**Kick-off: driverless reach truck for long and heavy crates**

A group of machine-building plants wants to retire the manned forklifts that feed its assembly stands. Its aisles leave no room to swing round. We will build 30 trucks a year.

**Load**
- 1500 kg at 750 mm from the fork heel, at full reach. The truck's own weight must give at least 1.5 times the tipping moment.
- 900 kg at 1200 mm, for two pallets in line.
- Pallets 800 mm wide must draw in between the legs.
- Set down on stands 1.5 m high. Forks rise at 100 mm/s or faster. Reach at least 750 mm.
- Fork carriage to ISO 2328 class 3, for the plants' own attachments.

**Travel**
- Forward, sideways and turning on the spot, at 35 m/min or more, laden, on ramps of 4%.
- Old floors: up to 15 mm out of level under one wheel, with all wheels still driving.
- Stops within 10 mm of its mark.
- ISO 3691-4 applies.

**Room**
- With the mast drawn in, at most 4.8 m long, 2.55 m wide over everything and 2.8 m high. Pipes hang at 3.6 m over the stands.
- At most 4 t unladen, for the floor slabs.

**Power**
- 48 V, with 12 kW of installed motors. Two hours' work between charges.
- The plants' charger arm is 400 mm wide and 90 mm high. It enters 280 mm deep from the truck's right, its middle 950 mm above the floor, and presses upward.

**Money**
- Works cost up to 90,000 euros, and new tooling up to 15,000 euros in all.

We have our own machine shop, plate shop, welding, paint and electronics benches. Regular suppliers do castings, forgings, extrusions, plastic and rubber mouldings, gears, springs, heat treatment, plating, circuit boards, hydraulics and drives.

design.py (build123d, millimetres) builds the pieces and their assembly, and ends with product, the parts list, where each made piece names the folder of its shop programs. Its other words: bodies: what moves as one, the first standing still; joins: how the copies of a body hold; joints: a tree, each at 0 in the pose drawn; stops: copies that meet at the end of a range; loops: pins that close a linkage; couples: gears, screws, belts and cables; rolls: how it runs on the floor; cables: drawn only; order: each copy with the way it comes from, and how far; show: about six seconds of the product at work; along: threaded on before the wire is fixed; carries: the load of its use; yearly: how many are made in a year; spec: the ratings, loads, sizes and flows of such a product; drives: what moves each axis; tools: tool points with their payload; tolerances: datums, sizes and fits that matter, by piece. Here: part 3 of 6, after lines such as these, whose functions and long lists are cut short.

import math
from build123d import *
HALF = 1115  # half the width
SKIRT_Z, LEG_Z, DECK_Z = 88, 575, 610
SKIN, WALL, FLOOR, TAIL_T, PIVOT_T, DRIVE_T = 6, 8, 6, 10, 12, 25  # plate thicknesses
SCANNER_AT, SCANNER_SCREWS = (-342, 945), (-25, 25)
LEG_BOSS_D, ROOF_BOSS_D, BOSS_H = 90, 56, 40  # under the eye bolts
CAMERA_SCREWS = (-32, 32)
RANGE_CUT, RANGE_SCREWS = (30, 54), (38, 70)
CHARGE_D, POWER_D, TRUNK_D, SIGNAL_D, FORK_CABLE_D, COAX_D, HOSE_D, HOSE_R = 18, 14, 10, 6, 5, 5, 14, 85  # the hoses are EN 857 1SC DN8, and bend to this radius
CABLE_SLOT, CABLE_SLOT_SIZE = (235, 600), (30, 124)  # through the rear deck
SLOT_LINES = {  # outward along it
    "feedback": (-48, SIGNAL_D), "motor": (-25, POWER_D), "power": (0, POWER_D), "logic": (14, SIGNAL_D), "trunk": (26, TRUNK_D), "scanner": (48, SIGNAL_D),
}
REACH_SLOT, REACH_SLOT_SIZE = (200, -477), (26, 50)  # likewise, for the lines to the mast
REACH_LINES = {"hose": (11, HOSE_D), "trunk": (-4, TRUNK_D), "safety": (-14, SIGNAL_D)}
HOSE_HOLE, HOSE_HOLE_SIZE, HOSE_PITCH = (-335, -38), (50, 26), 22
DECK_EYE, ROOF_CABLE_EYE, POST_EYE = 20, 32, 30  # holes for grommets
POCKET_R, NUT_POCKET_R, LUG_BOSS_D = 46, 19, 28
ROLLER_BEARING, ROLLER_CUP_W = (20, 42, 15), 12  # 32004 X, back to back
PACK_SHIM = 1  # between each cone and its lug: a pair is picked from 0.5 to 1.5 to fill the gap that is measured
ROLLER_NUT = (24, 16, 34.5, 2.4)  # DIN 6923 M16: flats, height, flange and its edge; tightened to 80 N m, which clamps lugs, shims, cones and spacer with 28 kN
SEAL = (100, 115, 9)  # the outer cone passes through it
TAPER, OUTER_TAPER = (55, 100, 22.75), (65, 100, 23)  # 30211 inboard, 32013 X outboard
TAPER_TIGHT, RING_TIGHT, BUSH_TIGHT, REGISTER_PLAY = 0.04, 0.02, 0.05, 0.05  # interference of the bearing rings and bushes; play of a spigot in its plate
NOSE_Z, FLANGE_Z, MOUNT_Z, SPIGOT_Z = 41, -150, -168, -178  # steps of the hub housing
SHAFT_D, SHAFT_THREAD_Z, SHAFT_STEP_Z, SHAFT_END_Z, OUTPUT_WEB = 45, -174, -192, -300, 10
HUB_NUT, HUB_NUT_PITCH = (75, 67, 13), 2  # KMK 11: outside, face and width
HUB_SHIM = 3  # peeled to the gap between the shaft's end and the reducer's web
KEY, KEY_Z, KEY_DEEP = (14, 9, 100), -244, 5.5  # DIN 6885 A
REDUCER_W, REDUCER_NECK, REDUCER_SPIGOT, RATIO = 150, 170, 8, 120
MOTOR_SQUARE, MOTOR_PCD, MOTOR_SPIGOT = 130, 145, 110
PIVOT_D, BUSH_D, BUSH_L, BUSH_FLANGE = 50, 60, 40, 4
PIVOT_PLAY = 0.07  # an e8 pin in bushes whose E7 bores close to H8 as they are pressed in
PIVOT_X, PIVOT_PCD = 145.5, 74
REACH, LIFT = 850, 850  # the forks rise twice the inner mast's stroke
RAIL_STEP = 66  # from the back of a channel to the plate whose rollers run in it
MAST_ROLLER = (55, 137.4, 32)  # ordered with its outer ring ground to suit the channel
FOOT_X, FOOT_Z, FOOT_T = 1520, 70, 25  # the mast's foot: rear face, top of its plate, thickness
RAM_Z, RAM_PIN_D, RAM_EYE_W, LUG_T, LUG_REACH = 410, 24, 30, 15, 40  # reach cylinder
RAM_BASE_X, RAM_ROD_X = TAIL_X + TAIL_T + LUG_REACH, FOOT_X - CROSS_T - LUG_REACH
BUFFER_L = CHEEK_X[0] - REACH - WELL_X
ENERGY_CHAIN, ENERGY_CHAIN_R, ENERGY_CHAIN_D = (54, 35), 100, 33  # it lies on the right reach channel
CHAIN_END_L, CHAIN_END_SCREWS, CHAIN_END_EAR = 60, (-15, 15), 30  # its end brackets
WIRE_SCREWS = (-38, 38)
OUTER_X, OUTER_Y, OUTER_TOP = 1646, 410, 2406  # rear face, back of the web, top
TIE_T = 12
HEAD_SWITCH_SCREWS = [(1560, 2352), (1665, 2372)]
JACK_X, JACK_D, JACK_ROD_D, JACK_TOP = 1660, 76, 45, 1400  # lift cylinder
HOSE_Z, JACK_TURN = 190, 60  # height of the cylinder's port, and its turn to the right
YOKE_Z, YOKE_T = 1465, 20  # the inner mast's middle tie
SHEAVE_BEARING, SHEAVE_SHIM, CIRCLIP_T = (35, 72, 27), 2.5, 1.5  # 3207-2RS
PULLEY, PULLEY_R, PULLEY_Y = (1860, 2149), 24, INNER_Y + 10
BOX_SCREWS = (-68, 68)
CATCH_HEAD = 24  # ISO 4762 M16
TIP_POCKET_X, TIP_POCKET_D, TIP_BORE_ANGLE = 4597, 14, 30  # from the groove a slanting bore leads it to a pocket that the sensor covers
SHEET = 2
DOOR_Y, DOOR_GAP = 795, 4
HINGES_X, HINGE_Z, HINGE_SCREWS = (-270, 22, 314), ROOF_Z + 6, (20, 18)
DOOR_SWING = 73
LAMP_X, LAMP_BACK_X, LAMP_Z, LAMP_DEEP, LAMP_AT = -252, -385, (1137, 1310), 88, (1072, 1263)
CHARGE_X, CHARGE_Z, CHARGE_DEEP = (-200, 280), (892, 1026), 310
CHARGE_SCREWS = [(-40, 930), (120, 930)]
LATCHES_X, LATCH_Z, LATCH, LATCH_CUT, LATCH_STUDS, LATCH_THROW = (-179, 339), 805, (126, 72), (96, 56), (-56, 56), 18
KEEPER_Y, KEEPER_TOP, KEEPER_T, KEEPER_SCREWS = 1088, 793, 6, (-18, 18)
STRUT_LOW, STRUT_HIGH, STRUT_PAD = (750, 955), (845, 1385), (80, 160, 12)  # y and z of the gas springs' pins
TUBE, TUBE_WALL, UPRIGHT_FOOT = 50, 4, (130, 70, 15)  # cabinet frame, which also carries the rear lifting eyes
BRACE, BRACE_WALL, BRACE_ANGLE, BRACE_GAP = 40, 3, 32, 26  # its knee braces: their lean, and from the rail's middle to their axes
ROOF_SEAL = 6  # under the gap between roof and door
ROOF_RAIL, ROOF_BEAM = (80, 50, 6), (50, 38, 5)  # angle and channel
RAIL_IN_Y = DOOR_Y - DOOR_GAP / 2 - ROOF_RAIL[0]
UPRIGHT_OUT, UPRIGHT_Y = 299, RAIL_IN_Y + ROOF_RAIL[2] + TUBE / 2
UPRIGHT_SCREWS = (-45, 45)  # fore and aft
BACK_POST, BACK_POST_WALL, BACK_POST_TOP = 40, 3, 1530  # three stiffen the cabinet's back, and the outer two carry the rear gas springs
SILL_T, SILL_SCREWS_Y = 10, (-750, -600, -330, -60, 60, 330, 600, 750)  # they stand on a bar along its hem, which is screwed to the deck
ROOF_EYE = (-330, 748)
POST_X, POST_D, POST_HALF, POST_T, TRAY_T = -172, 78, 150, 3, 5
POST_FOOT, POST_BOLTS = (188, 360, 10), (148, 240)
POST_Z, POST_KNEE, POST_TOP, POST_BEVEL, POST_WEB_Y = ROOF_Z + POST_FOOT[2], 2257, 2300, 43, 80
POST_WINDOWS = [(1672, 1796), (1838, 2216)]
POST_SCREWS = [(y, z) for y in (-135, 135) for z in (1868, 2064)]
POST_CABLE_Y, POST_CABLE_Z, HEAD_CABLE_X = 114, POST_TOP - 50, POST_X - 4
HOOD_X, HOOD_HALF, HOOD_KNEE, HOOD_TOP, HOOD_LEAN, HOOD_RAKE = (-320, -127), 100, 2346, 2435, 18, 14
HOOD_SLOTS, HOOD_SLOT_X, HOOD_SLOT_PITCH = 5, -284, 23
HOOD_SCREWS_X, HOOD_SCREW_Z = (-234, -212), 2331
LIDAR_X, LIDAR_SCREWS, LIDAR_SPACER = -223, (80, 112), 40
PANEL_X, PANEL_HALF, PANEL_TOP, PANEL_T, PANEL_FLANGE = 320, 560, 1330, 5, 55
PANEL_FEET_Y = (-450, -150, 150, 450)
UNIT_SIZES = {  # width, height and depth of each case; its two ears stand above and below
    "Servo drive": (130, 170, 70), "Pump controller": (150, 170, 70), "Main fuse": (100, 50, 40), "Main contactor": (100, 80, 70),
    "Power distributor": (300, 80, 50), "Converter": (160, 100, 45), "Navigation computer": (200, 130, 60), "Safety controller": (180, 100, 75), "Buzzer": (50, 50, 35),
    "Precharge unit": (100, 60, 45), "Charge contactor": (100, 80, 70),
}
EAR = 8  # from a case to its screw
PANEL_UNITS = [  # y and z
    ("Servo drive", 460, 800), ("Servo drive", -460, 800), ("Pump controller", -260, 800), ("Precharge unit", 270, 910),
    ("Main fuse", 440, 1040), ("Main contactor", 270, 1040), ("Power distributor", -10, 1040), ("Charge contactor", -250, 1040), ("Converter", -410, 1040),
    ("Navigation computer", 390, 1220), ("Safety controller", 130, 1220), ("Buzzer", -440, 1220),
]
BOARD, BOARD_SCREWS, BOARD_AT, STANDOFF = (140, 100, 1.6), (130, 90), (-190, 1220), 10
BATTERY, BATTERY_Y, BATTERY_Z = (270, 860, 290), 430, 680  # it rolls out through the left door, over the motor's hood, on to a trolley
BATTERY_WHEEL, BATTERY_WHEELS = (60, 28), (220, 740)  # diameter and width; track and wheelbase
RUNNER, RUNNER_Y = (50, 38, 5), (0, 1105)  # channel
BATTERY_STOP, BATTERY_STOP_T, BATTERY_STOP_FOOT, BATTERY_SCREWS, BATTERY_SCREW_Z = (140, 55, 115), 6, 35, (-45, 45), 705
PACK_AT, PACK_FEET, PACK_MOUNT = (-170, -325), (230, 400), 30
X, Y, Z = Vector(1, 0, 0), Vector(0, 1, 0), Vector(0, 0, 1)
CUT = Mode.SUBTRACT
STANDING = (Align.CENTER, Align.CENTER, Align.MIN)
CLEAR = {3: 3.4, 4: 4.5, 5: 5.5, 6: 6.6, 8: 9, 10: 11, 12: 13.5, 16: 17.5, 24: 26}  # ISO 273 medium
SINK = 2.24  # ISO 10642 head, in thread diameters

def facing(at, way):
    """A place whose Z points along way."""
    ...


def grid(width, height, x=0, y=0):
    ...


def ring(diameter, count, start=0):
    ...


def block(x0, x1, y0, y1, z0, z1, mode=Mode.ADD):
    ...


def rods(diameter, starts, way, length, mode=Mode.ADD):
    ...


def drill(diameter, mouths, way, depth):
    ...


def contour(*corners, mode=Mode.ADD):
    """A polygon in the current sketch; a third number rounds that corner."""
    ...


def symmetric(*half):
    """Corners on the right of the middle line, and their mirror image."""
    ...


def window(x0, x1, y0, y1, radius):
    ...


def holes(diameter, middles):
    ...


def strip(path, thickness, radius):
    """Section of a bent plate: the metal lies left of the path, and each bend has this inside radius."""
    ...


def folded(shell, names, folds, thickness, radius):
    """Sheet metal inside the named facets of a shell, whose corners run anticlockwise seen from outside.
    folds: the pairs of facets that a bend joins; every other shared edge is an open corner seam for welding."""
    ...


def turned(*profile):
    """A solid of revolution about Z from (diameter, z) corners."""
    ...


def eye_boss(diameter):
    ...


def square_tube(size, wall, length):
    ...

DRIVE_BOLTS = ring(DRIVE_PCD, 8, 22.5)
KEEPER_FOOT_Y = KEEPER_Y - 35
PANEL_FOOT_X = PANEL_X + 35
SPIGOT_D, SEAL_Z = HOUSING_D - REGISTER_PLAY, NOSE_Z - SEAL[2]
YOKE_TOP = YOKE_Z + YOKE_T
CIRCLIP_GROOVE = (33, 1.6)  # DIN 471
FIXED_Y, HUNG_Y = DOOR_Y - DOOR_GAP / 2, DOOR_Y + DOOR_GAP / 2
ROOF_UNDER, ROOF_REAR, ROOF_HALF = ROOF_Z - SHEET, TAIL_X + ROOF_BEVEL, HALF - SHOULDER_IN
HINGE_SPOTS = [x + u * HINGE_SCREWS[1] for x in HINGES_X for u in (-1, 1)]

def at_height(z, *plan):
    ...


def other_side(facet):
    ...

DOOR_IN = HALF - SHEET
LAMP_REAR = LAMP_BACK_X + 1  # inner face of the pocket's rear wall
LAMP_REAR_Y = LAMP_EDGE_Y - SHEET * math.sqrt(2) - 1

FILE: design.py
def make_lamp_pocket_lid():
    back = HALF - LAMP_DEEP - SHEET
    with BuildPart() as lid:
        with BuildSketch():
            contour((LAMP_X + SHEET, DOOR_IN), (LAMP_REAR - SHEET + DOOR_IN - LAMP_REAR_Y, DOOR_IN, 3), (LAMP_REAR - SHEET, LAMP_REAR_Y),
                    (LAMP_REAR - SHEET, back, 4), (LAMP_X + SHEET, back, 4))
        extrude(amount=SHEET / 2, both=True)
    return lid.part


def make_charge_pocket():
    back = HALF - CHARGE_DEEP
    with BuildPart() as pocket:
        with BuildSketch():
            strip([(CHARGE_X[0], -DOOR_IN), (CHARGE_X[0], -back), (CHARGE_X[1], -back), (CHARGE_X[1], -DOOR_IN)], SHEET, SHEET)
        extrude(amount=CHARGE_Z[1] - CHARGE_Z[0])
    return pocket.part


def charge_lid(contacts):
    (x0, x1), back = CHARGE_X, HALF - CHARGE_DEEP - SHEET
    with BuildPart() as lid:
        with BuildSketch():
            contour((x0 - SHEET, -DOOR_IN), (x1 + SHEET, -DOOR_IN), (x1 + SHEET, -back, 4), (x0 - SHEET, -back, 4))
            if contacts:
                holes(CLEAR[6], [(x, -y) for x, y in CHARGE_SCREWS])
                holes(34, [(sum(CHARGE_X) / 2, -CHARGE_SCREWS[0][1])])
        extrude(amount=SHEET)
    return lid.part


def make_charge_pocket_floor():
    return charge_lid(False)


def make_charge_pocket_roof():
    return charge_lid(True)


def make_strut_pad():
    wide, high, thick = STRUT_PAD
    with BuildPart() as pad:
        with BuildSketch():
            with Locations((0, 20 - high / 2)):
                RectangleRounded(wide, high, 5)
            holes(6, [(0, 0)])
        extrude(amount=thick)
    return pad.part


def make_latch_keeper():
    with BuildPart() as keeper:
        with BuildSketch(Plane.YZ):
            strip([(-55, 0), (0, 0), (0, KEEPER_TOP - DECK_Z)], KEEPER_T, 8)
        extrude(amount=35, both=True)
        with BuildSketch():
            with Locations(*[(x, KEEPER_FOOT_Y - KEEPER_Y) for x in KEEPER_SCREWS]):
                SlotOverall(17, CLEAR[8], 90)  # to set it to the hung door
        extrude(amount=KEEPER_T, mode=CUT)
    return keeper.part


def make_cabinet_upright():
    return square_tube(TUBE, TUBE_WALL, ROOF_UNDER - ROOF_RAIL[2] - DECK_Z - UPRIGHT_FOOT[2])


def make_back_post():
    return square_tube(BACK_POST, BACK_POST_WALL, BACK_POST_TOP - DECK_Z - SILL_T)


def make_back_sill():
    with BuildPart() as sill:
        Box(BACK_POST, 2 * FIXED_Y, SILL_T, align=STANDING)
        drill(CLEAR[8], [(0, y, 0) for y in SILL_SCREWS_Y], Z, SILL_T)
    return sill.part


BRACE_L = (UPRIGHT_OUT - TUBE / 2 - BRACE_GAP) / math.sin(math.radians(BRACE_ANGLE))


def make_knee_brace():
    """Mitred to the roof rail at z = 0, and to an upright at its other end."""
    lean = math.radians(BRACE_ANGLE)
    with BuildPart() as brace:
        with Locations((0, 0, BRACE)):
            add(square_tube(BRACE, BRACE_WALL, BRACE_L + 2 * BRACE), rotation=(180, 0, 0))
        split(bisect_by=Plane((0, 0, 0), z_dir=(-math.sin(lean), 0, -math.cos(lean))))
        split(bisect_by=Plane((0, 0, -BRACE_L), z_dir=(-math.cos(lean), 0, math.sin(lean))))
    return brace.part


def make_upright_foot():
    with BuildPart() as foot:
        with BuildSketch():
            RectangleRounded(*UPRIGHT_FOOT[:2], 6)
            holes(CLEAR[12], [(x, 0) for x in UPRIGHT_SCREWS])
            holes(20, [(0, 0)])  # vent
        extrude(amount=UPRIGHT_FOOT[2])
    return foot.part


ROOF_RAIL_HALF = HINGES_X[1] - ROOF_REAR - 3


def make_roof_rail():
    wide, high, wall = ROOF_RAIL
    with BuildPart() as rail:
        with BuildSketch(Plane.YZ):
            contour((0, 0), (wide, 0), (wide, -wall), (wall, -wall), (wall, -high), (0, -high))
        extrude(amount=ROOF_RAIL_HALF, both=True)
        drill(6, [(x - HINGES_X[1], DOOR_Y - HINGE_SCREWS[0] - RAIL_IN_Y, 0) for x in HINGE_SPOTS], -Z, wall)
        drill(25, [(end * (HINGES_X[1] - ROOF_EYE[0]), ROOF_EYE[1] - RAIL_IN_Y, 0) for end in (-1, 1)], -Z, wall)
    return rail.part


def make_roof_beam():
    wide, high, wall = ROOF_BEAM
    with BuildPart() as beam:
        with BuildSketch():
            contour(*symmetric((wide / 2, 0), (wide / 2, high), (wide / 2 - wall, high), (wide / 2 - wall, wall)))
        extrude(amount=RAIL_IN_Y, both=True)
        drill(CLEAR[8], [(0, 0, side * POST_BOLTS[1] / 2) for side in (-1, 1)], Y, wall)
    return beam.part


def make_roof_eye_boss():
    return eye_boss(ROOF_BOSS_D)


# ---------------------------------------------------------------- scanner post
POST_IN = POST_D / 2 - POST_T


def make_post_foot():
    with BuildPart() as foot:
        with BuildSketch():
            RectangleRounded(*POST_FOOT[:2], 8)
            holes(CLEAR[8], grid(*POST_BOLTS))
            holes(ROOF_CABLE_EYE, [(0, POST_CABLE_Y)])
        extrude(amount=POST_FOOT[2])
    return foot.part


def make_post_face():
    with BuildPart() as face:
        with BuildSketch(Plane.YZ):
            contour(*symmetric((POST_HALF, POST_Z), (POST_HALF, POST_KNEE), (POST_HALF - POST_BEVEL, POST_TOP)))
            for low, high in POST_WINDOWS:
                window(-POST_WEB_Y, POST_WEB_Y, low, high, 5)
            holes(4, POST_SCREWS)
        extrude(amount=POST_T / 2, both=True)
    return face.part


def make_post_side():
    with BuildPart() as side:
        with BuildSketch(Plane.YZ):
            strip([(POST_HALF, POST_Z), (POST_HALF, POST_KNEE), (POST_HALF - POST_BEVEL, POST_TOP), (POST_WEB_Y, POST_TOP)], POST_T, POST_T)
        extrude(amount=POST_IN, both=True)
    return side.part


def make_post_web():
    with BuildPart() as web:
        with BuildSketch(Plane.XZ):
            contour(*symmetric((POST_IN, POST_Z), (POST_IN, POST_TOP - POST_T)))
            holes(POST_EYE, [(0, POST_CABLE_Z)])  # for the scanner's cable
        extrude(amount=POST_T / 2, both=True)
    return web.part


TRAY_HALF = HOOD_HALF - SHEET


def make_head_tray():
    with BuildPart() as tray:
        with BuildSketch(Plane.YZ.offset(HOOD_X[0])):
            strip([(-TRAY_HALF, HOOD_KNEE - 4), (-TRAY_HALF, POST_TOP), (TRAY_HALF, POST_TOP), (TRAY_HALF, HOOD_KNEE - 4)], TRAY_T, TRAY_T)
        extrude(amount=HOOD_X[1] - HOOD_X[0])
        drill(5, [(x, y, POST_TOP) for x, y in grid(*LIDAR_SCREWS, LIDAR_X)], Z, TRAY_T)
        drill(POST_EYE, [(HEAD_CABLE_X, 0, POST_TOP)], Z, TRAY_T)
        drill(4, [(x, -TRAY_HALF, HOOD_SCREW_Z) for x in HOOD_SCREWS_X], Y, 2 * TRAY_HALF)
    return tray.part


def make_head_hood():
    (x0, x1), top = HOOD_X, HOOD_HALF - HOOD_LEAN
    hem, knee = [at_height(z, (x1, HOOD_HALF), (x0, HOOD_HALF)) for z in (POST_TOP + 8, HOOD_KNEE)]
    ridge = at_height(HOOD_TOP, (x0 + HOOD_RAKE, top), (x1 - HOOD_RAKE, top))
    left = {"skirt": [*hem, *reversed(knee)], "lean": [*knee, *ridge]}
    shell = {**left, **{"right " + name: other_side(facet) for name, facet in left.items()}, "top": [*ridge[::-1], *other_side(ridge[::-1])]}
    chain = ["skirt", "lean", "top", "right lean", "right skirt"]
    with BuildPart() as hood:
        folded(shell, chain, list(zip(chain, chain[1:])), SHEET, SHEET)
        drill(92, [(LIDAR_X, 0, HOOD_TOP)], -Z, SHEET)
        drill(CLEAR[4], [(x, -HOOD_HALF, HOOD_SCREW_Z) for x in HOOD_SCREWS_X], Y, 2 * HOOD_HALF)
        for side in (-1, 1):
            rise = Vector(0, -side * HOOD_LEAN, HOOD_TOP - HOOD_KNEE).normalized()
            with BuildSketch(Plane((0, side * HOOD_HALF, HOOD_KNEE), x_dir=X, z_dir=X.cross(rise))):
                with Locations(*[(HOOD_SLOT_X + k * HOOD_SLOT_PITCH, 39) for k in range(HOOD_SLOTS)]):
                    SlotOverall(66, 10, 60)
            extrude(amount=SHEET + 1, both=True, mode=CUT)
    return hood.part


# ---------------------------------------------------------------- inside the cabinet
def make_control_panel():
    top, foot = at_height(PANEL_TOP, (0, -PANEL_HALF), (0, PANEL_HALF)), at_height(DECK_Z, (0, PANEL_HALF), (0, -PANEL_HALF))
    flange = [foot[0], top[1], (PANEL_FLANGE, PANEL_HALF, PANEL_TOP), (PANEL_FLANGE, PANEL_HALF, DECK_Z)]
    shell = {"face": [*top, *foot], "left": flange, "right": other_side(flange), "foot": [foot[1], foot[0], flange[3], (PANEL_FLANGE, -PANEL_HALF, DECK_Z)]}
    with BuildPart() as panel:
        folded(shell, list(shell), [("face", "left"), ("face", "right"), ("face", "foot")], PANEL_T, PANEL_T)
        drill(CLEAR[8], [(PANEL_FOOT_X - PANEL_X, y, DECK_Z) for y in PANEL_FEET_Y], Z, PANEL_T)
        drill(5, [(0, y, z + end * (UNIT_SIZES[unit][1] / 2 + EAR)) for unit, y, z in PANEL_UNITS for end in (-1, 1)], X, PANEL_T)
        drill(3, [(0, y, z) for y, z in grid(*BOARD_SCREWS, *BOARD_AT)], X, PANEL_T)
    return panel.part


def make_battery_runner():
    wide, high, wall = RUNNER
    with BuildPart() as runner:
        with BuildSketch():
            contour(*symmetric((wide / 2, 0), (wide / 2, high), (wide / 2 - wall, high), (wide / 2 - wall, wall)))
        extrude(amount=RUNNER_Y[1] - RUNNER_Y[0])
    return runner.part


def make_battery_stop():
    """One ends the battery's way in; the other is screwed to it, just inside the door."""
    wide, foot, high = BATTERY_STOP
    with BuildPart() as stop:
        with BuildSketch(Plane.YZ):
            strip([(0, high), (0, 0), (foot, 0)], BATTERY_STOP_T, 8)
        extrude(amount=wide / 2, both=True)
        drill(CLEAR[8], [(x, BATTERY_STOP_FOOT, 0) for x in BATTERY_SCREWS], Z, BATTERY_STOP_T)
        drill(CLEAR[8], [(x, 0, BATTERY_SCREW_Z - DECK_Z) for x in BATTERY_SCREWS], Y, BATTERY_STOP_T)
    return stop.part


def make_control_board():
    with BuildPart() as board:
        with BuildSketch():
            Rectangle(*BOARD[:2])
            holes(3.2, grid(*BOARD_SCREWS))
        extrude(amount=BOARD[2])
    return board.part


# ---------------------------------------------------------------- bought parts: fasteners
CAP_HEAD = {3: 5.5, 5: 8.5, 6: 10, 8: 13, 10: 16, 12: 18, 16: CATCH_HEAD}  # ISO 4762
BUTTON_HEAD = {4: (7.6, 2.2), 6: (10.5, 3.3), 8: (14, 4.4)}  # ISO 7380
NUT = {5: (8, 4.7), 8: (13, 6.8), 12: (18, 10.8), 16: (24, 14.8)}  # ISO 4032


def hexagon(flats, z, height, mode=Mode.ADD):
    with BuildSketch(Plane.XY.offset(z)) as outline:
        RegularPolygon(flats / 2, 6, major_radius=False)
    extrude(outline.sketch, height, mode=mode)


def sleeve(bore, outside, low, high, edge=0):
    with BuildPart() as part:
        turned((bore, low), (outside, low), (outside, high), (bore, high))
        if edge:
            chamfer(part.edges().filter_by(GeomType.CIRCLE), edge)
    return part.part


def make_cap_screw(size, length):
    with BuildPart() as screw:
        turned((0, size), (CAP_HEAD[size], size), (CAP_HEAD[size], 0), (size, 0), (size, -length), (0, -length))
        hexagon(0.8 * size, size, -0.55 * size, CUT)
    return screw.part


def make_button_screw(size, length):
    wide, high = BUTTON_HEAD[size]
    with BuildPart() as screw:
        turned((0, high), (0.85 * size, high), (wide, 0.2 * high), (wide, 0), (size, 0), (size, -length), (0, -length))
        hexagon(0.62 * size, high, -0.6 * high, CUT)
    return screw.part


def make_countersunk_screw(size, length):
    with BuildPart() as screw:
        turned((0, 0), (SINK * size, 0), (size, (1 - SINK) * size / 2), (size, -length), (0, -length))
        hexagon(0.65 * size, 0, -0.4 * size, CUT)
    return screw.part


def hex_nut(size, flats, height):
    with BuildPart() as nut:
        hexagon(flats, 0, height)
        drill(size, [(0, 0, 0)], Z, height)
    return nut.part


def make_nut(size):
    return hex_nut(size, *NUT[size])


def make_roller_nut():
    flats, high, flange, edge = ROLLER_NUT
    with BuildPart() as nut:
        turned((0, 0), (flange, 0), (flange, edge), (flats - 1, 2 * edge), (0, 2 * edge))
        hexagon(flats, 0, high)
        drill(16, [(0, 0, 0)], Z, high)
    return nut.part


def make_panel_nut():
    return hex_nut(22, 26, 5)


def make_switch_nut():
    return hex_nut(18, 24, 4)


def make_standoff():
    with BuildPart() as standoff:
        hexagon(5.5, 0, STANDOFF)
        rods(3, [(0, 0, 0)], -Z, 6)
        drill(3, [(0, 0, STANDOFF)], -Z, 7)
    return standoff.part


def make_scanner_spacer():
    return sleeve(5.3, 10, 0, LIDAR_SPACER)


def make_eye_bolt():
    with BuildPart() as bolt:  # DIN 580 M24
        turned((0, 18), (11, 18), (49, 8), (50, 0), (24, 0), (24, -36), (0, -36))
        with Locations(facing((0, 0, 45), Y)):
            Torus(35, 10)
    return bolt.part


def make_wire_eye():
    with BuildPart() as eye:
        turned((0, 5), (12, 3), (12, 0), (6, 0), (6, -10), (0, -10))
        with Locations(facing((0, 0, 10), Y)):
            Torus(6, 2)
    return eye.part


CLEVIS_GRIP = RAM_EYE_W + 2 * LUG_T + 1.5


def make_clevis_pin():
    with BuildPart() as pin:
        turned((0, 6), (36, 6), (36, 0), (RAM_PIN_D, 0), (RAM_PIN_D, -CLEVIS_GRIP), (22.9, -CLEVIS_GRIP), (22.9, -CLEVIS_GRIP - 1.3), (RAM_PIN_D, -CLEVIS_GRIP - 1.3),
               (RAM_PIN_D, -CLEVIS_GRIP - 5), (RAM_PIN_D - 2, -CLEVIS_GRIP - 7), (0, -CLEVIS_GRIP - 7))
    return pin.part


def circlip(groove, outside, thickness):
    with BuildPart() as clip:  # DIN 471
        add(sleeve(groove, outside, 0, thickness))
        block(0, outside, -1.5, 1.5, 0, thickness, CUT)
    return clip.part


def make_clevis_circlip():
    return circlip(22.9, 30, 1.2)


def make_sheave_circlip():
    return circlip(CIRCLIP_GROOVE[0], 42, CIRCLIP_T)


def make_sheave_shim():
    return sleeve(SHEAVE_BEARING[0] + 0.1, 45, 0, SHEAVE_SHIM)


def make_roller_shim(thickness):
    return sleeve(MAST_ROLLER[0] + 0.1, 68, 0, thickness)

def make_pack_shim():
    return sleeve(ROLLER_BEARING[0] + 0.1, LUG_BOSS_D, 0, PACK_SHIM)


def make_hub_shim():
    return sleeve(CLEAR[12], SHAFT_D - 1, 0, HUB_SHIM)


def make_pin(diameter, length):
    edge = diameter / 10
    with BuildPart() as pin:
        turned((0, 0), (diameter - 2 * edge, 0), (diameter, edge), (diameter, length - edge), (diameter - 2 * edge, length), (0, length))
    return pin.part


def make_hub_lock_nut():
    outside, face, wide = HUB_NUT
    with BuildPart() as nut:
        turned((TAPER[0], 0), (face, 0), (outside, -2.5), (outside, -wide), (TAPER[0], -wide))
        with Locations((0, 0, -wide / 2)), PolarLocations(outside / 2, 4):
            Box(6, 7, wide, mode=CUT)
    return nut.part


def make_hub_key():
    with BuildPart() as key:
        with BuildSketch(Plane((SHAFT_D / 2 - KEY_DEEP, 0, KEY_Z), x_dir=Z, z_dir=X)):
            SlotOverall(KEY[2], KEY[0])
        extrude(amount=KEY[1])
    return key.part


def make_cable_clip():
    with BuildPart() as clip:  # P-clip for a 5 mm cable
        block(-7, 15, -6, 6, 0, 1.5)
        rods(8.4, [(15, -6, 4.2)], Y, 12)
        drill(5.4, [(15, -6, 4.2)], Y, 12)
        drill(5.3, [(0, 0, 0)], Z, 1.5)
    return clip.part


def grommet(hole, wall):
    with BuildPart() as bush:
        turned((9, -3), (hole - 2, -3), (hole + 3, 0), (hole, 0), (hole, wall), (hole + 3, wall), (hole - 2, wall + 3), (9, wall + 3))
    return bush.part


def make_deck_grommet():
    return grommet(DECK_EYE, WALL)


def make_roof_grommet():
    return grommet(ROOF_CABLE_EYE, POST_Z - ROOF_UNDER)


def make_post_grommet():
    return grommet(POST_EYE, POST_T)


def make_head_grommet():
    return grommet(POST_EYE, TRAY_T)


def slot_seal(size, lines):
    """Split rubber that fills a slot in a wall and grips each line; lines: place along it, and diameter."""
    with BuildPart() as seal:
        for more, low, high in ((2, -2, 0), (0, 0, WALL), (4, WALL, WALL + 3)):
            with BuildSketch(Plane.XY.offset(low)):
                RectangleRounded(size[0] + more, size[1] + more, 10 + more / 2)
                for y, diameter in lines:
                    holes(diameter + 0.4, [(0, y)])
            extrude(amount=high - low)
    return seal.part


def make_leg_slot_seal():
    return slot_seal(CABLE_SLOT_SIZE, SLOT_LINES.values())


def make_reach_slot_seal():
    return slot_seal(REACH_SLOT_SIZE, REACH_LINES.values())


def make_hose_slot_seal():
    return slot_seal(HOSE_HOLE_SIZE[::-1], [(end * HOSE_PITCH / 2, HOSE_D) for end in (-1, 1)])


def make_roof_seal():
    with BuildPart() as seal:
        block(-ROOF_RAIL_HALF, ROOF_RAIL_HALF, 0, ROOF_SEAL, -ROOF_SEAL, 0)
    return seal.part


def make_energy_chain_end():
    (wide, high), half, wall = ENERGY_CHAIN, CHAIN_END_L / 2, RAIL_STEP / 2
    with BuildPart() as end:  # with an opening for the lines
        block(-half, half, -wide / 2, wide / 2, -high / 2, high / 2)
        block(-half, half, -wall, -wide / 2, -high / 2, CHAIN_END_EAR + 10)
        block(-half, half, 7 - wide / 2, wide / 2 - 7, -HOSE_D / 2 - 1, HOSE_D / 2 + 1, CUT)
        drill(CLEAR[6], [(x, -wall, CHAIN_END_EAR) for x in CHAIN_END_SCREWS], Y, wall - wide / 2)
    return end.part


BUFFER_STUD, MOUNT_STUD = 23, 20


def make_reach_buffer():
    with BuildPart() as buffer:
        turned((0, BUFFER_L), (34, BUFFER_L), (40, BUFFER_L - 6), (40, 0), (8, 0), (8, -BUFFER_STUD), (0, -BUFFER_STUD))
    return buffer.part


def make_pump_mount():
    with BuildPart() as mount:
        turned((0, PACK_MOUNT + MOUNT_STUD), (8, PACK_MOUNT + MOUNT_STUD), (8, PACK_MOUNT), (30, PACK_MOUNT), (30, 0), (8, 0), (8, -MOUNT_STUD), (0, -MOUNT_STUD))
    return mount.part


# ---------------------------------------------------------------- bought parts: bearings
def make_roller_bearing_cone():
    bore, outside, wide = ROLLER_BEARING
    with BuildPart() as cone:  # inner ring with its rollers and its sealing ring
        turned((bore + 1, 0), (28, 0), (34.3, 1), (38.6, 11.3), (33, 12.3), (outside - 0.5, 12.3), (outside - 0.5, 12.8), (30, 13.2), (30, wide), (bore + 1, wide),
               (bore, wide - 0.5), (bore, 0.5))
    return cone.part


def make_roller_bearing_cup():
    outside = ROLLER_BEARING[1]
    with BuildPart() as cup:
        turned((34, 0), (outside - 1, 0), (outside, 0.5), (outside, ROLLER_CUP_W), (39, ROLLER_CUP_W))
    return cup.part


def make_hub_bearing_cup():
    with BuildPart() as cup:
        turned((82.4, 0), (97, 0), (TAPER[1], 1.5), (TAPER[1], 18), (92, 18))
    return cup.part


def make_hub_bearing_cone():
    with BuildPart() as cone:  # inner ring with its rollers
        turned((TAPER[0], 1.75), (68, 1.75), (83.4, 2), (91.3, 17), (78, 20), (76, TAPER[2]), (TAPER[0] + 3, TAPER[2]), (TAPER[0], TAPER[2] - 1.5))
    return cone.part


def make_outer_hub_bearing_cup():
    outside = OUTER_TAPER[1]
    with BuildPart() as cup:
        turned((85, 0), (outside - 3, 0), (outside, 1.5), (outside, 17.5), (95.7, 17.5))
    return cup.part


def make_outer_hub_bearing_cone():
    bore, _, wide = OUTER_TAPER
    with BuildPart() as cone:  # inner ring with its rollers
        turned((bore, 0), (73, 0), (85.7, 1.5), (95, 16.8), (85, 20), (83, wide), (bore + 3, wide), (bore, wide - 1.5))
    return cone.part


def make_hub_seal():
    shaft, bore, wide = SEAL
    with BuildPart() as seal:
        turned((bore, 0), (bore, wide), (bore - 5, wide), (bore - 5, 3), (shaft + 7, 3), (shaft + 6, wide - 1.5), (shaft, wide - 3.5), (shaft + 4, 0))
    return seal.part


def make_axle_bush():
    outside = BUSH_D + BUSH_TIGHT
    with BuildPart() as bush:
        turned((PIVOT_D, BUSH_FLANGE), (70, BUSH_FLANGE), (70, 0), (outside, 0), (outside, 1 - BUSH_L), (BUSH_D - 2, -BUSH_L), (PIVOT_D, -BUSH_L))
    return bush.part


def make_mast_roller_inner():
    return sleeve(MAST_ROLLER[0], 96, 0, MAST_ROLLER[2], 1)


def make_mast_roller():
    with BuildPart() as roller:
        outside, wide = MAST_ROLLER[1:]
        turned((96.1, 0), (outside - 4, 0), (outside, 2), (outside, wide - 4), (outside - 8, wide), (96.1, wide))
    return roller.part


def make_sheave_bearing_inner():
    return sleeve(SHEAVE_BEARING[0], 50, 0, SHEAVE_BEARING[2], 0.6)


def make_sheave_bearing_outer():
    return sleeve(50.1, SHEAVE_BEARING[1], 0, SHEAVE_BEARING[2], 0.6)


def make_cable_pulley_hub():
    with BuildPart() as hub:
        turned((6.2, 0), (16, 0), (16, 3.8), (12, 3.8), (12, 16.2), (16, 16.2), (16, 20), (6.2, 20))
    return hub.part


def make_cable_pulley():
    rim, seat = 2 * PULLEY_R + 4, 2 * PULLEY_R - 5
    with BuildPart() as pulley:
        turned((12.1, 4), (rim, 4), (rim, 6), (seat, 7.3), (seat, 12.7), (rim, 14), (rim, 16), (12.1, 16))
    return pulley.part


# ---------------------------------------------------------------- bought parts: wheel drive
MOTOR_BOLTS = ring(MOTOR_PCD, 4, 45)
MOTOR_FLANGE, MOTOR_L, BRAKE_L, ENCODER_L, MOTOR_SHAFT = 10, 165, 40, 25, (22, 50)
COLLAR_D, COLLAR_Z, CLAMP_SCREW = 58, (8, 26), (-20, 8, 17)  # clamping hub of the reducer, and the seat of its screw
MOTOR_PLUGS = [(x, MOTOR_SQUARE / 2 + 20, -MOTOR_L - BRAKE_L / 2) for x in (-20, 20)]


def make_wheel_reducer():
    """Bevel planetary case: it sits on z = 0 round the hub shaft, and its motor comes from +X."""
    middle = -REDUCER_W / 2
    with BuildPart() as case:
        turned((0, 0), (190, 0), (190, -32), (172, -36), (172, 12 - REDUCER_W), (150, -REDUCER_W), (0, -REDUCER_W))
        rods(124, [(0, 0, middle)], X, REDUCER_NECK - 20)
        block(REDUCER_NECK - 22, REDUCER_NECK, -MOTOR_SQUARE / 2, MOTOR_SQUARE / 2, middle - MOTOR_SQUARE / 2, middle + MOTOR_SQUARE / 2)
        add(sleeve(HUB_NUT[0] + 15, SPIGOT_D, 0, REDUCER_SPIGOT))
        drill(70.1, [(0, 0, 0)], -Z, REDUCER_W)
        drill(44.1, [(0, 0, middle)], X, REDUCER_NECK)
        drill(COLLAR_D + 2, [(REDUCER_NECK, 0, middle)], -X, COLLAR_Z[1] + 1)
        drill(11, [(REDUCER_NECK - CLAMP_SCREW[2], -MOTOR_SQUARE / 2, middle + side * CLAMP_SCREW[0]) for side in (-1, 1)], Y,
              MOTOR_SQUARE)  # for the key of the clamping hub
        drill(MOTOR_SPIGOT + 0.05, [(REDUCER_NECK, 0, middle)], -X, 6)
        drill(12, [(x, y, 0) for x, y in DRIVE_BOLTS], -Z, 26)
        drill(8, [(REDUCER_NECK, y, middle + z) for y, z in MOTOR_BOLTS], -X, 16)
    return case.part


def make_reducer_output():
    end = SHAFT_END_Z - HUB_SHIM - MOUNT_Z + DRIVE_T
    with BuildPart() as hollow:  # its web is screwed to the end of the hub shaft
        add(sleeve(SHAFT_D, 70, -REDUCER_W, 0, 1))
        add(sleeve(CLEAR[12], 60, end - OUTPUT_WEB, end))
        block(0, SHAFT_D / 2 + 3.8, -KEY[0] / 2, KEY[0] / 2, end, 0, CUT)
    return hollow.part


def make_reducer_input():
    """Built like the motor: z = 0 on the motor's flange."""
    (low, high), (x, _, z), floor = COLLAR_Z, CLAMP_SCREW, MOTOR_SHAFT[1] + 2
    with BuildPart() as quill:
        turned((0, REDUCER_NECK - 36), (44, REDUCER_NECK - 36), (44, high), (COLLAR_D, high), (COLLAR_D, low), (MOTOR_SHAFT[0], low), (MOTOR_SHAFT[0], floor), (0, floor))
        block(0, MOTOR_SHAFT[0] / 2 + 2.8, -3, 3, low, floor, CUT)
        block(-COLLAR_D / 2, 0, -1, 1, low, floor, CUT)
        drill(11, [CLAMP_SCREW], Y, COLLAR_D / 2)
        drill(CLEAR[6], [(x, 0, z)], Y, COLLAR_D / 2)
        drill(6, [(x, 0, z)], -Y, COLLAR_D / 2)
    return quill.part


def motor_section(top, length):
    with BuildSketch(Plane.XY.offset(top)) as section:
        Rectangle(MOTOR_SQUARE, MOTOR_SQUARE)
        with GridLocations(MOTOR_SQUARE, MOTOR_SQUARE, 2, 2):
            RectangleRounded(50, 50, 10, mode=CUT)
    extrude(section.sketch, -length)


def make_wheel_motor():
    with BuildPart() as case:
        with BuildSketch():
            RectangleRounded(MOTOR_SQUARE, MOTOR_SQUARE, 8)
            holes(CLEAR[8], MOTOR_BOLTS)
        extrude(amount=-MOTOR_FLANGE)
        rods(MOTOR_SPIGOT, [(0, 0, 0)], Z, 5)
        motor_section(-MOTOR_FLANGE, MOTOR_L - MOTOR_FLANGE)
        drill(25.1, [(0, 0, 5)], -Z, MOTOR_L + 5)
        drill(76, [(0, 0, -35)], -Z, 100)  # bore of the stator
    return case.part


def make_wheel_motor_rotor():
    shaft, long = MOTOR_SHAFT
    end = -MOTOR_L - BRAKE_L - 12
    with BuildPart() as rotor:
        turned((0, long), (shaft, long), (shaft, 6), (25, 6), (25, -35.5), (75, -35.5), (75, -134.5), (25, -134.5), (25, -MOTOR_L), (14, -MOTOR_L), (14, end), (0, end))
        block(0, shaft / 2 + 2.5, -3, 3, 12, long - 4)  # its key
    return rotor.part


def make_wheel_brake():
    with BuildPart() as brake:
        motor_section(-MOTOR_L, BRAKE_L)
        rods(26, MOTOR_PLUGS, -Y, 25)
        drill(26, [(0, 0, -MOTOR_L)], -Z, 2)
        drill(14.2, [(0, 0, -MOTOR_L)], -Z, BRAKE_L)
    return brake.part


def make_wheel_encoder():
    top = -MOTOR_L - BRAKE_L
    with BuildPart() as encoder:
        turned((14.2, top), (96, top), (96, top - ENCODER_L + 5), (86, top - ENCODER_L), (0, top - ENCODER_L), (0, top - 14), (14.2, top - 14))
    return encoder.part


# ---------------------------------------------------------------- bought parts: hydraulics
RAM_OPEN = RAM_ROD_X - RAM_BASE_X
RAM_FRONT, RAM_PISTON = 972, (895, 929)  # from the base pin, the rod out
RAM_VALVE_X = HOSE_HOLE[0] - RAM_BASE_X
RAM_PORTS = [(RAM_VALVE_X + end * HOSE_PITCH / 2, HOSE_HOLE[1], 22) for end in (-1, 1)]


def cylinder_eye(x, way):
    rods(48, [(x, -RAM_EYE_W / 2, 0)], Y, RAM_EYE_W)
    block(x, x + way * 30, -RAM_EYE_W / 2, RAM_EYE_W / 2, -16, 16)
    drill(RAM_PIN_D + 0.2, [(x, -RAM_EYE_W / 2, 0)], Y, RAM_EYE_W)


def make_reach_cylinder():
    with BuildPart() as barrel:
        rods(60, [(34, 0, 0)], X, RAM_FRONT - 34)
        block(28, 36, -RAM_EYE_W / 2, RAM_EYE_W / 2, -16, 16)
        cylinder_eye(0, 1)
        block(RAM_VALVE_X - 22, RAM_VALVE_X + 22, -46, -15, -22, 22)  # lock valve
        rods(12, [(RAM_VALVE_X, -38, 0)], X, RAM_FRONT - RAM_VALVE_X - 30)  # pipe to the rod side
        rods(20, [(RAM_FRONT - 32, -46, 0)], Y, 22)
        drill(50, [(RAM_PISTON[0] - REACH - 2, 0, 0)], X, RAM_PISTON[1] - RAM_PISTON[0] + REACH + 4)
        drill(30.1, [(RAM_PISTON[1], 0, 0)], X, 60)
    return barrel.part


def make_reach_rod():
    with BuildPart() as rod:
        rods(49.9, [(RAM_PISTON[0], 0, 0)], X, RAM_PISTON[1] - RAM_PISTON[0])
        rods(30, [(RAM_PISTON[0], 0, 0)], X, RAM_OPEN - RAM_PISTON[0] - 25)
        cylinder_eye(RAM_OPEN, -1)
    return rod.part


JACK_PISTON, JACK_PORT_X = (430, 480), JACK_D / 2 + 22


def make_lift_cylinder():
    gland = JACK_PISTON[1] + LIFT
    with BuildPart() as barrel:
        turned((12, FOOT_Z), (JACK_D, FOOT_Z), (JACK_D, JACK_TOP - 10), (JACK_D - 16, JACK_TOP), (JACK_ROD_D + 0.1, JACK_TOP), (JACK_ROD_D + 0.1, gland), (63, gland),
               (63, FOOT_Z + 60), (0, FOOT_Z + 60), (0, FOOT_Z + 26), (12, FOOT_Z + 26))
        rods(28, [(-JACK_PORT_X, 0, HOSE_Z)], X, JACK_PORT_X - 33)  # port with its burst valve
    return barrel.part


def make_lift_rod():
    low, high = JACK_PISTON
    with BuildPart() as rod:
        turned((0, low), (62.9, low), (62.9, high), (JACK_ROD_D, high), (JACK_ROD_D, YOKE_Z), (24, YOKE_Z), (24, YOKE_TOP + 34), (0, YOKE_TOP + 34))
    return rod.part


ANCHOR_STUD, ANCHOR_TOP = (-30, 80), 120  # 40 of take-up at each end of a chain
ANCHOR_PIN, ANCHOR_PIN_Z = (4, 28), -23  # keeps the nut from running off


def make_chain_anchor():
    with BuildPart() as anchor:
        rods(16, [(0, 0, ANCHOR_STUD[0])], Z, ANCHOR_STUD[1] - ANCHOR_STUD[0])
        block(-11, 11, -15, 15, ANCHOR_STUD[1], ANCHOR_TOP)
        block(-11, 11, -8, 8, ANCHOR_TOP - 22, ANCHOR_TOP, CUT)
        rods(6, [(0, -17, ANCHOR_TOP - 9)], Y, 34)
        drill(ANCHOR_PIN[0], [(0, -8, ANCHOR_PIN_Z)], Y, 16)
    return anchor.part


PACK_AXIS, PACK_BASE, PACK_FLANGE = 105, 6, 58
PACK_SCREWS = grid(140, 140, 0, PACK_AXIS)
PACK_PORTS = {"reach out": (-95, -18, 110), "reach in": (-95, 18, 110), "lift": (95, 0, 110), "valves": (0, 0, 250)}
GAUGE_PORT, PRESSURE_SENSOR_L = (85, 15, 160), 60  # in the lift line
PUMP_PLUG = (0, -200, PACK_AXIS + 95)


def make_pump_manifold():
    with BuildPart() as manifold:  # gear pump, relief, check and proportional valves on a base plate
        with BuildSketch():
            RectangleRounded(PACK_FEET[0] + 30, PACK_FEET[1] + 30, 12)
            holes(CLEAR[8], grid(*PACK_FEET))
        extrude(amount=PACK_BASE)
        block(-85, 85, -50, 50, PACK_BASE, 190)
        for end in (-1, 1):
            drill(8, [(x, end * 50, z) for x, z in PACK_SCREWS], Y * -end, 16)
        for name, port in PACK_PORTS.items():
            rods(24, [port], -Z if name == "valves" else X * -math.copysign(1, port[0]), 60 if name == "valves" else 10)
        rods(34, [(x, y, 190) for x, y in grid(76, 50)], Z, 55)  # solenoids
        rods(20, [(0, -32, 190)], Z, 30)  # knob of the hand lowering valve
        drill(12, [GAUGE_PORT], -X, 14)
    return manifold.part


def make_pressure_sensor():
    body = PRESSURE_SENSOR_L - 10
    with BuildPart() as sensor:
        turned((0, PRESSURE_SENSOR_L), (12, PRESSURE_SENSOR_L), (12, body), (20, body), (20, 0), (12, 0), (12, -12), (0, -12))
        hexagon(22, 0, 8)
    return sensor.part


def pack_flange(end):
    block(-82, 82, end * 50, end * PACK_FLANGE, PACK_AXIS - 82, PACK_AXIS + 82)
    drill(CLEAR[8], [(x, end * 50, z) for x, z in PACK_SCREWS], Y * end, PACK_FLANGE - 50)


def make_pump_motor():
    with BuildPart() as motor:
        pack_flange(-1)
        rods(150, [(0, -50, PACK_AXIS)], -Y, 185)
        rods(130, [(0, -235, PACK_AXIS)], -Y, 25)
        with Locations(PUMP_PLUG):
            Box(60, 44, 30, align=(Align.CENTER, Align.CENTER, Align.MAX))
    return motor.part


def make_oil_tank():
    with BuildPart() as tank:
        block(-85, 85, 95, 300, PACK_BASE, 230)
        fillet(tank.edges().filter_by(Axis.Y), 25)
        pack_flange(1)
        rods(130, [(0, 50, PACK_AXIS)], Y, 50)
        rods(46, [(0, 250, 230)], Z, 30)  # filler and breather
        rods(76, [(0, 155, 230)], Z, 45)  # return filter
    return tank.part


# ---------------------------------------------------------------- bought parts: door fittings
def hinge_leaf(side, spans):
    block(-30, 30, side * 6.5, side * 30, -6, -3)
    for x0, x1 in spans:
        block(x0, x1, 0, side * 7, -5.5, -3)
        rods(11, [(x0, 0, 0)], X, x1 - x0)
    drill(CLEAR[6], [(end * HINGE_SCREWS[1], side * HINGE_SCREWS[0], -6) for end in (-1, 1)], Z, 3)


def make_hinge_fixed_leaf():
    with BuildPart() as leaf:
        hinge_leaf(-1, [(-30, -12.2), (12.2, 30)])
        rods(6, [(-30, 0, 0)], X, 60)
        for end in (-1, 1):  # cheeks
            with BuildSketch(Plane.YZ.offset(end * 28)):
                contour((-26, -6), (-3, -6), (-3, 18, 8), (-26, 18, 12))
            extrude(amount=4, both=True)
    return leaf.part


def make_hinge_door_leaf():
    with BuildPart() as leaf:
        hinge_leaf(1, [(-12, 12)])
        drill(6.1, [(-12, 0, 0)], X, 24)
    return leaf.part


LATCH_DEEP, LATCH_POCKET = HALF - KEEPER_Y, 23


def make_door_latch():
    with BuildPart() as case:
        with BuildSketch():
            RectangleRounded(*LATCH, 9)
        extrude(amount=4)
        with BuildSketch():
            RectangleRounded(LATCH_CUT[0] - 1, LATCH_CUT[1] - 1, 3)
        extrude(amount=-LATCH_DEEP)
        rods(5, [(x, 0, 0) for x in LATCH_STUDS], -Z, 10)
        block(-42, 42, -LATCH_POCKET, LATCH_POCKET, -18, 4, CUT)
        block(-10.1, 10.1, -5.1, LATCH_POCKET + 0.1, -LATCH_DEEP, 0, CUT)
    return case.part


def make_latch_slider():
    back = -LATCH_DEEP - KEEPER_T - 0.3
    with BuildPart() as slider:  # lifted with the fingers, its hook leaves the keeper
        block(-41.8, 41.8, -LATCH_POCKET, LATCH_POCKET - LATCH_THROW, -17.9, 2)
        block(-10, 10, -5, 5, back - 8, -17)
        block(-10, 10, -27, 5, back - 8, back)
    return slider.part


def strut_length(swing):
    y, z = STRUT_HIGH[0] - DOOR_Y, STRUT_HIGH[1] - HINGE_Z
    cos, sin = math.cos(math.radians(swing)), math.sin(math.radians(swing))
    return math.dist(STRUT_LOW, (DOOR_Y + y * cos - z * sin, HINGE_Z + y * sin + z * cos))


STRUT_SHUT, STRUT_OPEN, STRUT_GLAND, STRUT_EYE = strut_length(0), strut_length(DOOR_SWING), 357, 24.6
STRUT_SHOULDER, STRUT_THREAD = 25, 11  # ISO 7379


def strut_eye(x):
    rods(16, [(x, 0, -STRUT_EYE / 2)], Z, STRUT_EYE)
    drill(8.1, [(x, 0, -STRUT_EYE / 2)], Z, STRUT_EYE)


def make_gas_spring_tube():
    with BuildPart() as tube:
        rods(22, [(16, 0, 0)], X, STRUT_GLAND - 6)
        rods(10, [(5, 0, 0)], X, 12)
        strut_eye(0)
        drill(19, [(40, 0, 0)], X, STRUT_GLAND - 40)
        drill(10.1, [(STRUT_GLAND, 0, 0)], X, 10)
    return tube.part


def make_gas_spring_rod():
    piston = STRUT_GLAND - STRUT_OPEN + STRUT_SHUT
    with BuildPart() as rod:
        rods(18.9, [(piston, 0, 0)], -X, 12)
        rods(10, [(piston, 0, 0)], X, STRUT_SHUT - piston - 5)
        strut_eye(STRUT_SHUT)
    return rod.part


def make_strut_pin():
    top = STRUT_SHOULDER
    with BuildPart() as pin:
        turned((0, top + 5.5), (13, top + 5.5), (13, top), (8, top), (8, 0), (6, 0), (6, -STRUT_THREAD), (0, -STRUT_THREAD))
        hexagon(4, top + 5.5, -3.3, CUT)
    return pin.part


# ---------------------------------------------------------------- bought parts: electrics
SOCKET, EAR_T = 10, 4  # how far a socket stands out; thickness of a fixing ear
UNIT_SOCKETS = {  # across and up on the front of each case
    "Servo drive": {"supply": (-40, 58), "motor": (0, 58), "bus": (40, 58), "feedback": (40, 20), "logic": (-20, -15), "logic on": (20, -45)},
    "Pump controller": {"supply": (-40, 55), "motor": (0, -50), "bus": (40, 55), "logic": (60, 20)},
    "Main fuse": {"in": (-30, 0), "out": (35, 0), "controls": (0, 15)},
    "Main contactor": {"in": (-25, 0), "out": (30, 0), "coil": (0, 28), "tap in": (-25, -26), "tap out": (30, -26)},
    "Precharge unit": {"in": (-25, 10), "out": (30, 10), "coil": (8, -12)},
    "Charge contactor": {"battery": (-25, 0), "contacts": (30, 0), "coil": (0, 28)},
    "Power distributor": {"plus": (-125, 15), "minus": (-95, 15), "front left": (-55, -15), "rear left": (-20, -15), "pump": (15, -15), "rear right": (50, -15),
                          "front right": (85, -15), "converter": (125, 15)},
    "Converter": {"minus": (-50, 0), "plus": (-26, -20), "board": (-10, 30), "safety": (-45, 32), "computer": (25, 32), "key": (60, 32),
                  "left drives": (10, -32), "pump": (35, -32), "right drives": (60, -32)},
    "Navigation computer": {"supply": (70, 40), "scanner": (-60, 40), "bus": (70, -30), "battery": (30, -30), "left antenna": (-25, 40), "right antenna": (10, 40)},
    "Safety controller": {**{name: (-70 + 20 * k, -28) for k, name in enumerate(("coil", "left drive", "left leg", "left scanner", "right scanner", "right leg",
            "right drive", "pump"))},
                          **{name: (-70 + 20 * k, 28) for k, name in enumerate(("computer", "battery", "left door", "mode", "supply", "pendant", "right door", "board"))},
                          **{name: (-60 + 20 * k, 0) for k, name in enumerate(("precharge", "tail scanner", "load", "mast", "pressure", "charge", "valves"))}},
    "Buzzer": {"in": (-12, -12)},
}


def ears(spots, width=14):
    """A flat ear from the middle of a case out to each screw."""
    for x, y in spots:
        with BuildSketch() as ear:
            SlotCenterPoint((x / 2, y / 2), (x, y), width)
        extrude(ear.sketch, EAR_T)
    drill(CLEAR[5], [(x, y, 0) for x, y in spots], Z, EAR_T)


def make_panel_unit(unit):
    width, height, depth = UNIT_SIZES[unit]
    with BuildPart() as case:
        Box(width, height, depth, align=STANDING)
        fillet(case.edges().filter_by(Axis.Z), 4)
        ears([(0, end * (height / 2 + EAR)) for end in (-1, 1)])
        rods(14, [(u, v, depth) for u, v in UNIT_SOCKETS[unit].values()], Z, SOCKET)
        if height > 120:  # cooling fins on both sides
            with Locations(*[(side * width / 2, 0, z) for side in (-1, 1) for z in range(10, depth - 10, 10)]):
                Box(16, height, 5, mode=CUT)
    return case.part


BATTERY_POSTS = {"plus": (100, 40, BATTERY[2] + 20), "minus": (100, -345, BATTERY[2] + 20), "charge": (-40, -390, BATTERY[2] + 20)}
BATTERY_SIGNALS = {"data": (100, -110, BATTERY[2] + SOCKET), "warning": (100, -190, BATTERY[2] + SOCKET)}
BATTERY_AXLES = [(x, y, DECK_Z + RUNNER[2] + BATTERY_WHEEL[0] / 2 - BATTERY_Z) for x, y in grid(*BATTERY_WHEELS)]
BATTERY_THREADS = [(x, BATTERY[1] / 2, BATTERY_SCREW_Z - BATTERY_Z) for x in BATTERY_SCREWS]


def make_battery():
    (deep, wide, high), gap = BATTERY, BATTERY_WHEEL[1] / 2 + 0.5
    with BuildPart() as battery:
        Box(deep, wide, high, align=STANDING)
        fillet(battery.edges().filter_by(Axis.Z), 10)
        for x, y, z in BATTERY_AXLES:
            for side in (-1, 1):
                block(x + side * gap, x + side * (gap + 3), y - 16, y + 16, z - 12, 0)
            rods(12, [(x - gap, y, z)], X, 2 * gap)
        drill(8, BATTERY_THREADS, -Y, 16)
        rods(30, BATTERY_POSTS.values(), -Z, 20)  # plugs
        rods(14, BATTERY_SIGNALS.values(), -Z, SOCKET)
        rods(60, [(-60, wide / 2 - 70, high)], Z, 18)  # isolator knob
        rods(16, [(x, wide / 2, high - 80) for x in (-70, 70)], Y, 50)
        rods(22, [(-85, wide / 2 + 50, high - 80)], X, 170)  # handle
    return battery.part


def make_battery_wheel():
    return sleeve(12.1, BATTERY_WHEEL[0], -BATTERY_WHEEL[1] / 2, BATTERY_WHEEL[1] / 2, 1)


PIVOT_L, PIVOT_HEAD = 2 * (PIVOT_X + PIVOT_T) + 5, (96, 12)
LOAD_PIN_PLUG = (0, 0, PIVOT_HEAD[1] + SOCKET)


def make_axle_load_pin():
    """The rear axle rocks on it. It reads the upright shear inside both pivot walls, and so the load that is left on the rear wheels."""
    shank, (head, high) = PIVOT_D - PIVOT_PLAY, PIVOT_HEAD
    with BuildPart() as pin:
        turned((0, high), (head - 2, high), (head, high - 1), (head, 0), (shank, 0), (shank, 3 - PIVOT_L), (shank - 3, -PIVOT_L), (0, -PIVOT_L))
        drill(CLEAR[8], [(x, y, 0) for x, y in ring(PIVOT_PCD, 3, 90)], Z, high)
        rods(12, [LOAD_PIN_PLUG], -Z, SOCKET)
    return pin.part


BOX_PORTS = [(-50 + 20 * k, row, 28 + SOCKET) for row in (12, -12) for k in range(6)]


def make_junction_box():
    with BuildPart() as box:
        Box(120, 50, 28, align=STANDING)
        ears([(x, 0) for x in BOX_SCREWS])
        rods(12, BOX_PORTS, -Z, SOCKET)
    return box.part


WIRE_OUT, WIRE_PLUG = 62, (-38, 0, 40)


def make_draw_wire_encoder():
    with BuildPart() as encoder:
        Box(56, 56, WIRE_OUT - 8, align=STANDING)
        fillet(encoder.edges().filter_by(Axis.X).group_by(Axis.Z)[-1], 14)
        ears([(0, y) for y in WIRE_SCREWS])
        rods(10, [(0, 0, WIRE_OUT)], -Z, SOCKET)
        rods(12, [WIRE_PLUG], X, SOCKET + 2)
    return encoder.part


SWITCH_L, SWITCH_GAP = 95, 4


def make_proximity_switch():
    with BuildPart() as switch:
        turned((0, 0), (18, 0), (18, SWITCH_L - 8), (12, SWITCH_L - 8), (12, SWITCH_L), (0, SWITCH_L))
    return switch.part


HEAD_SWITCH_PLUG = (1640, OUTER_Y + TIE_T + 20, 2350)


def make_mast_switch():
    with BuildPart() as switch:  # looks over the top bracket at the inner mast
        with BuildSketch(Plane.XZ):
            contour((1572, 2358), (1654, 2358), (1654, 2384), (1694, 2384), (1694, 2414), (1541, 2408), (1548, 2372), (1572, 2372))
        extrude(amount=-38)
        with BuildSketch(Plane.XZ):
            contour((1550, 2343), (1572, 2343), (1676, 2362), (1676, 2390), (1550, 2390))
        extrude(amount=-EAR_T)
        with BuildSketch(Plane.XZ):
            contour((1594, 2370, 2), (1610, 2370, 2), (1610, 2392, 2), (1586, 2392, 2))
        extrude(amount=-38, mode=CUT)
        drill(CLEAR[5], [(x, 0, z) for x, z in HEAD_SWITCH_SCREWS], Y, EAR_T)
        rods(12, [(HEAD_SWITCH_PLUG[0], 20, HEAD_SWITCH_PLUG[2])], Z, SOCKET)
    return switch.part


RANGE_DEEP = 36


def make_range_sensor():
    with BuildPart() as sensor:
        with BuildSketch():
            RectangleRounded(54, 86, 5)
            holes(CLEAR[4], grid(*RANGE_SCREWS))
        extrude(amount=EAR_T)
        with BuildSketch():
            RectangleRounded(RANGE_CUT[0] - 1, RANGE_CUT[1] - 1, 3)
        extrude(amount=SOCKET - RANGE_DEEP)
        rods(12, [(0, 0, -RANGE_DEEP)], Z, SOCKET)
        add(make_range_sensor_window(), mode=CUT)
    return sensor.part


def make_range_sensor_window():
    with BuildPart() as pane:
        block(-11, 11, -22, 22, 1, EAR_T + 1)
    return pane.part


SCANNER_PLUG = (0, -55, 25)


def make_safety_scanner():
    with BuildPart() as scanner:
        with BuildSketch():
            RectangleRounded(80, 90, 25)
        extrude(amount=45)
        rods(12, [SCANNER_PLUG], Y, SOCKET + 2)
        drill(5, [(0, y, 0) for y in SCANNER_SCREWS], Z, 10)
    return scanner.part


def make_safety_scanner_window():
    with BuildPart() as pane:
        turned((0, 45), (60, 45), (76, 76), (76, 82), (0, 82))
    return pane.part


CAMERA_H = 70


def make_floor_camera():
    with BuildPart() as camera:
        Box(80, 60, CAMERA_H - SOCKET, align=STANDING)
        fillet(camera.edges().filter_by(Axis.Z), 6)
        rods(12, [(0, 0, CAMERA_H)], -Z, SOCKET)
        drill(30, [(0, 0, 0)], Z, 4)
        drill(5, [(x, 0, 0) for x in CAMERA_SCREWS], Z, 12)
    return camera.part


TIP_NECK = TIP_POCKET_D - 1
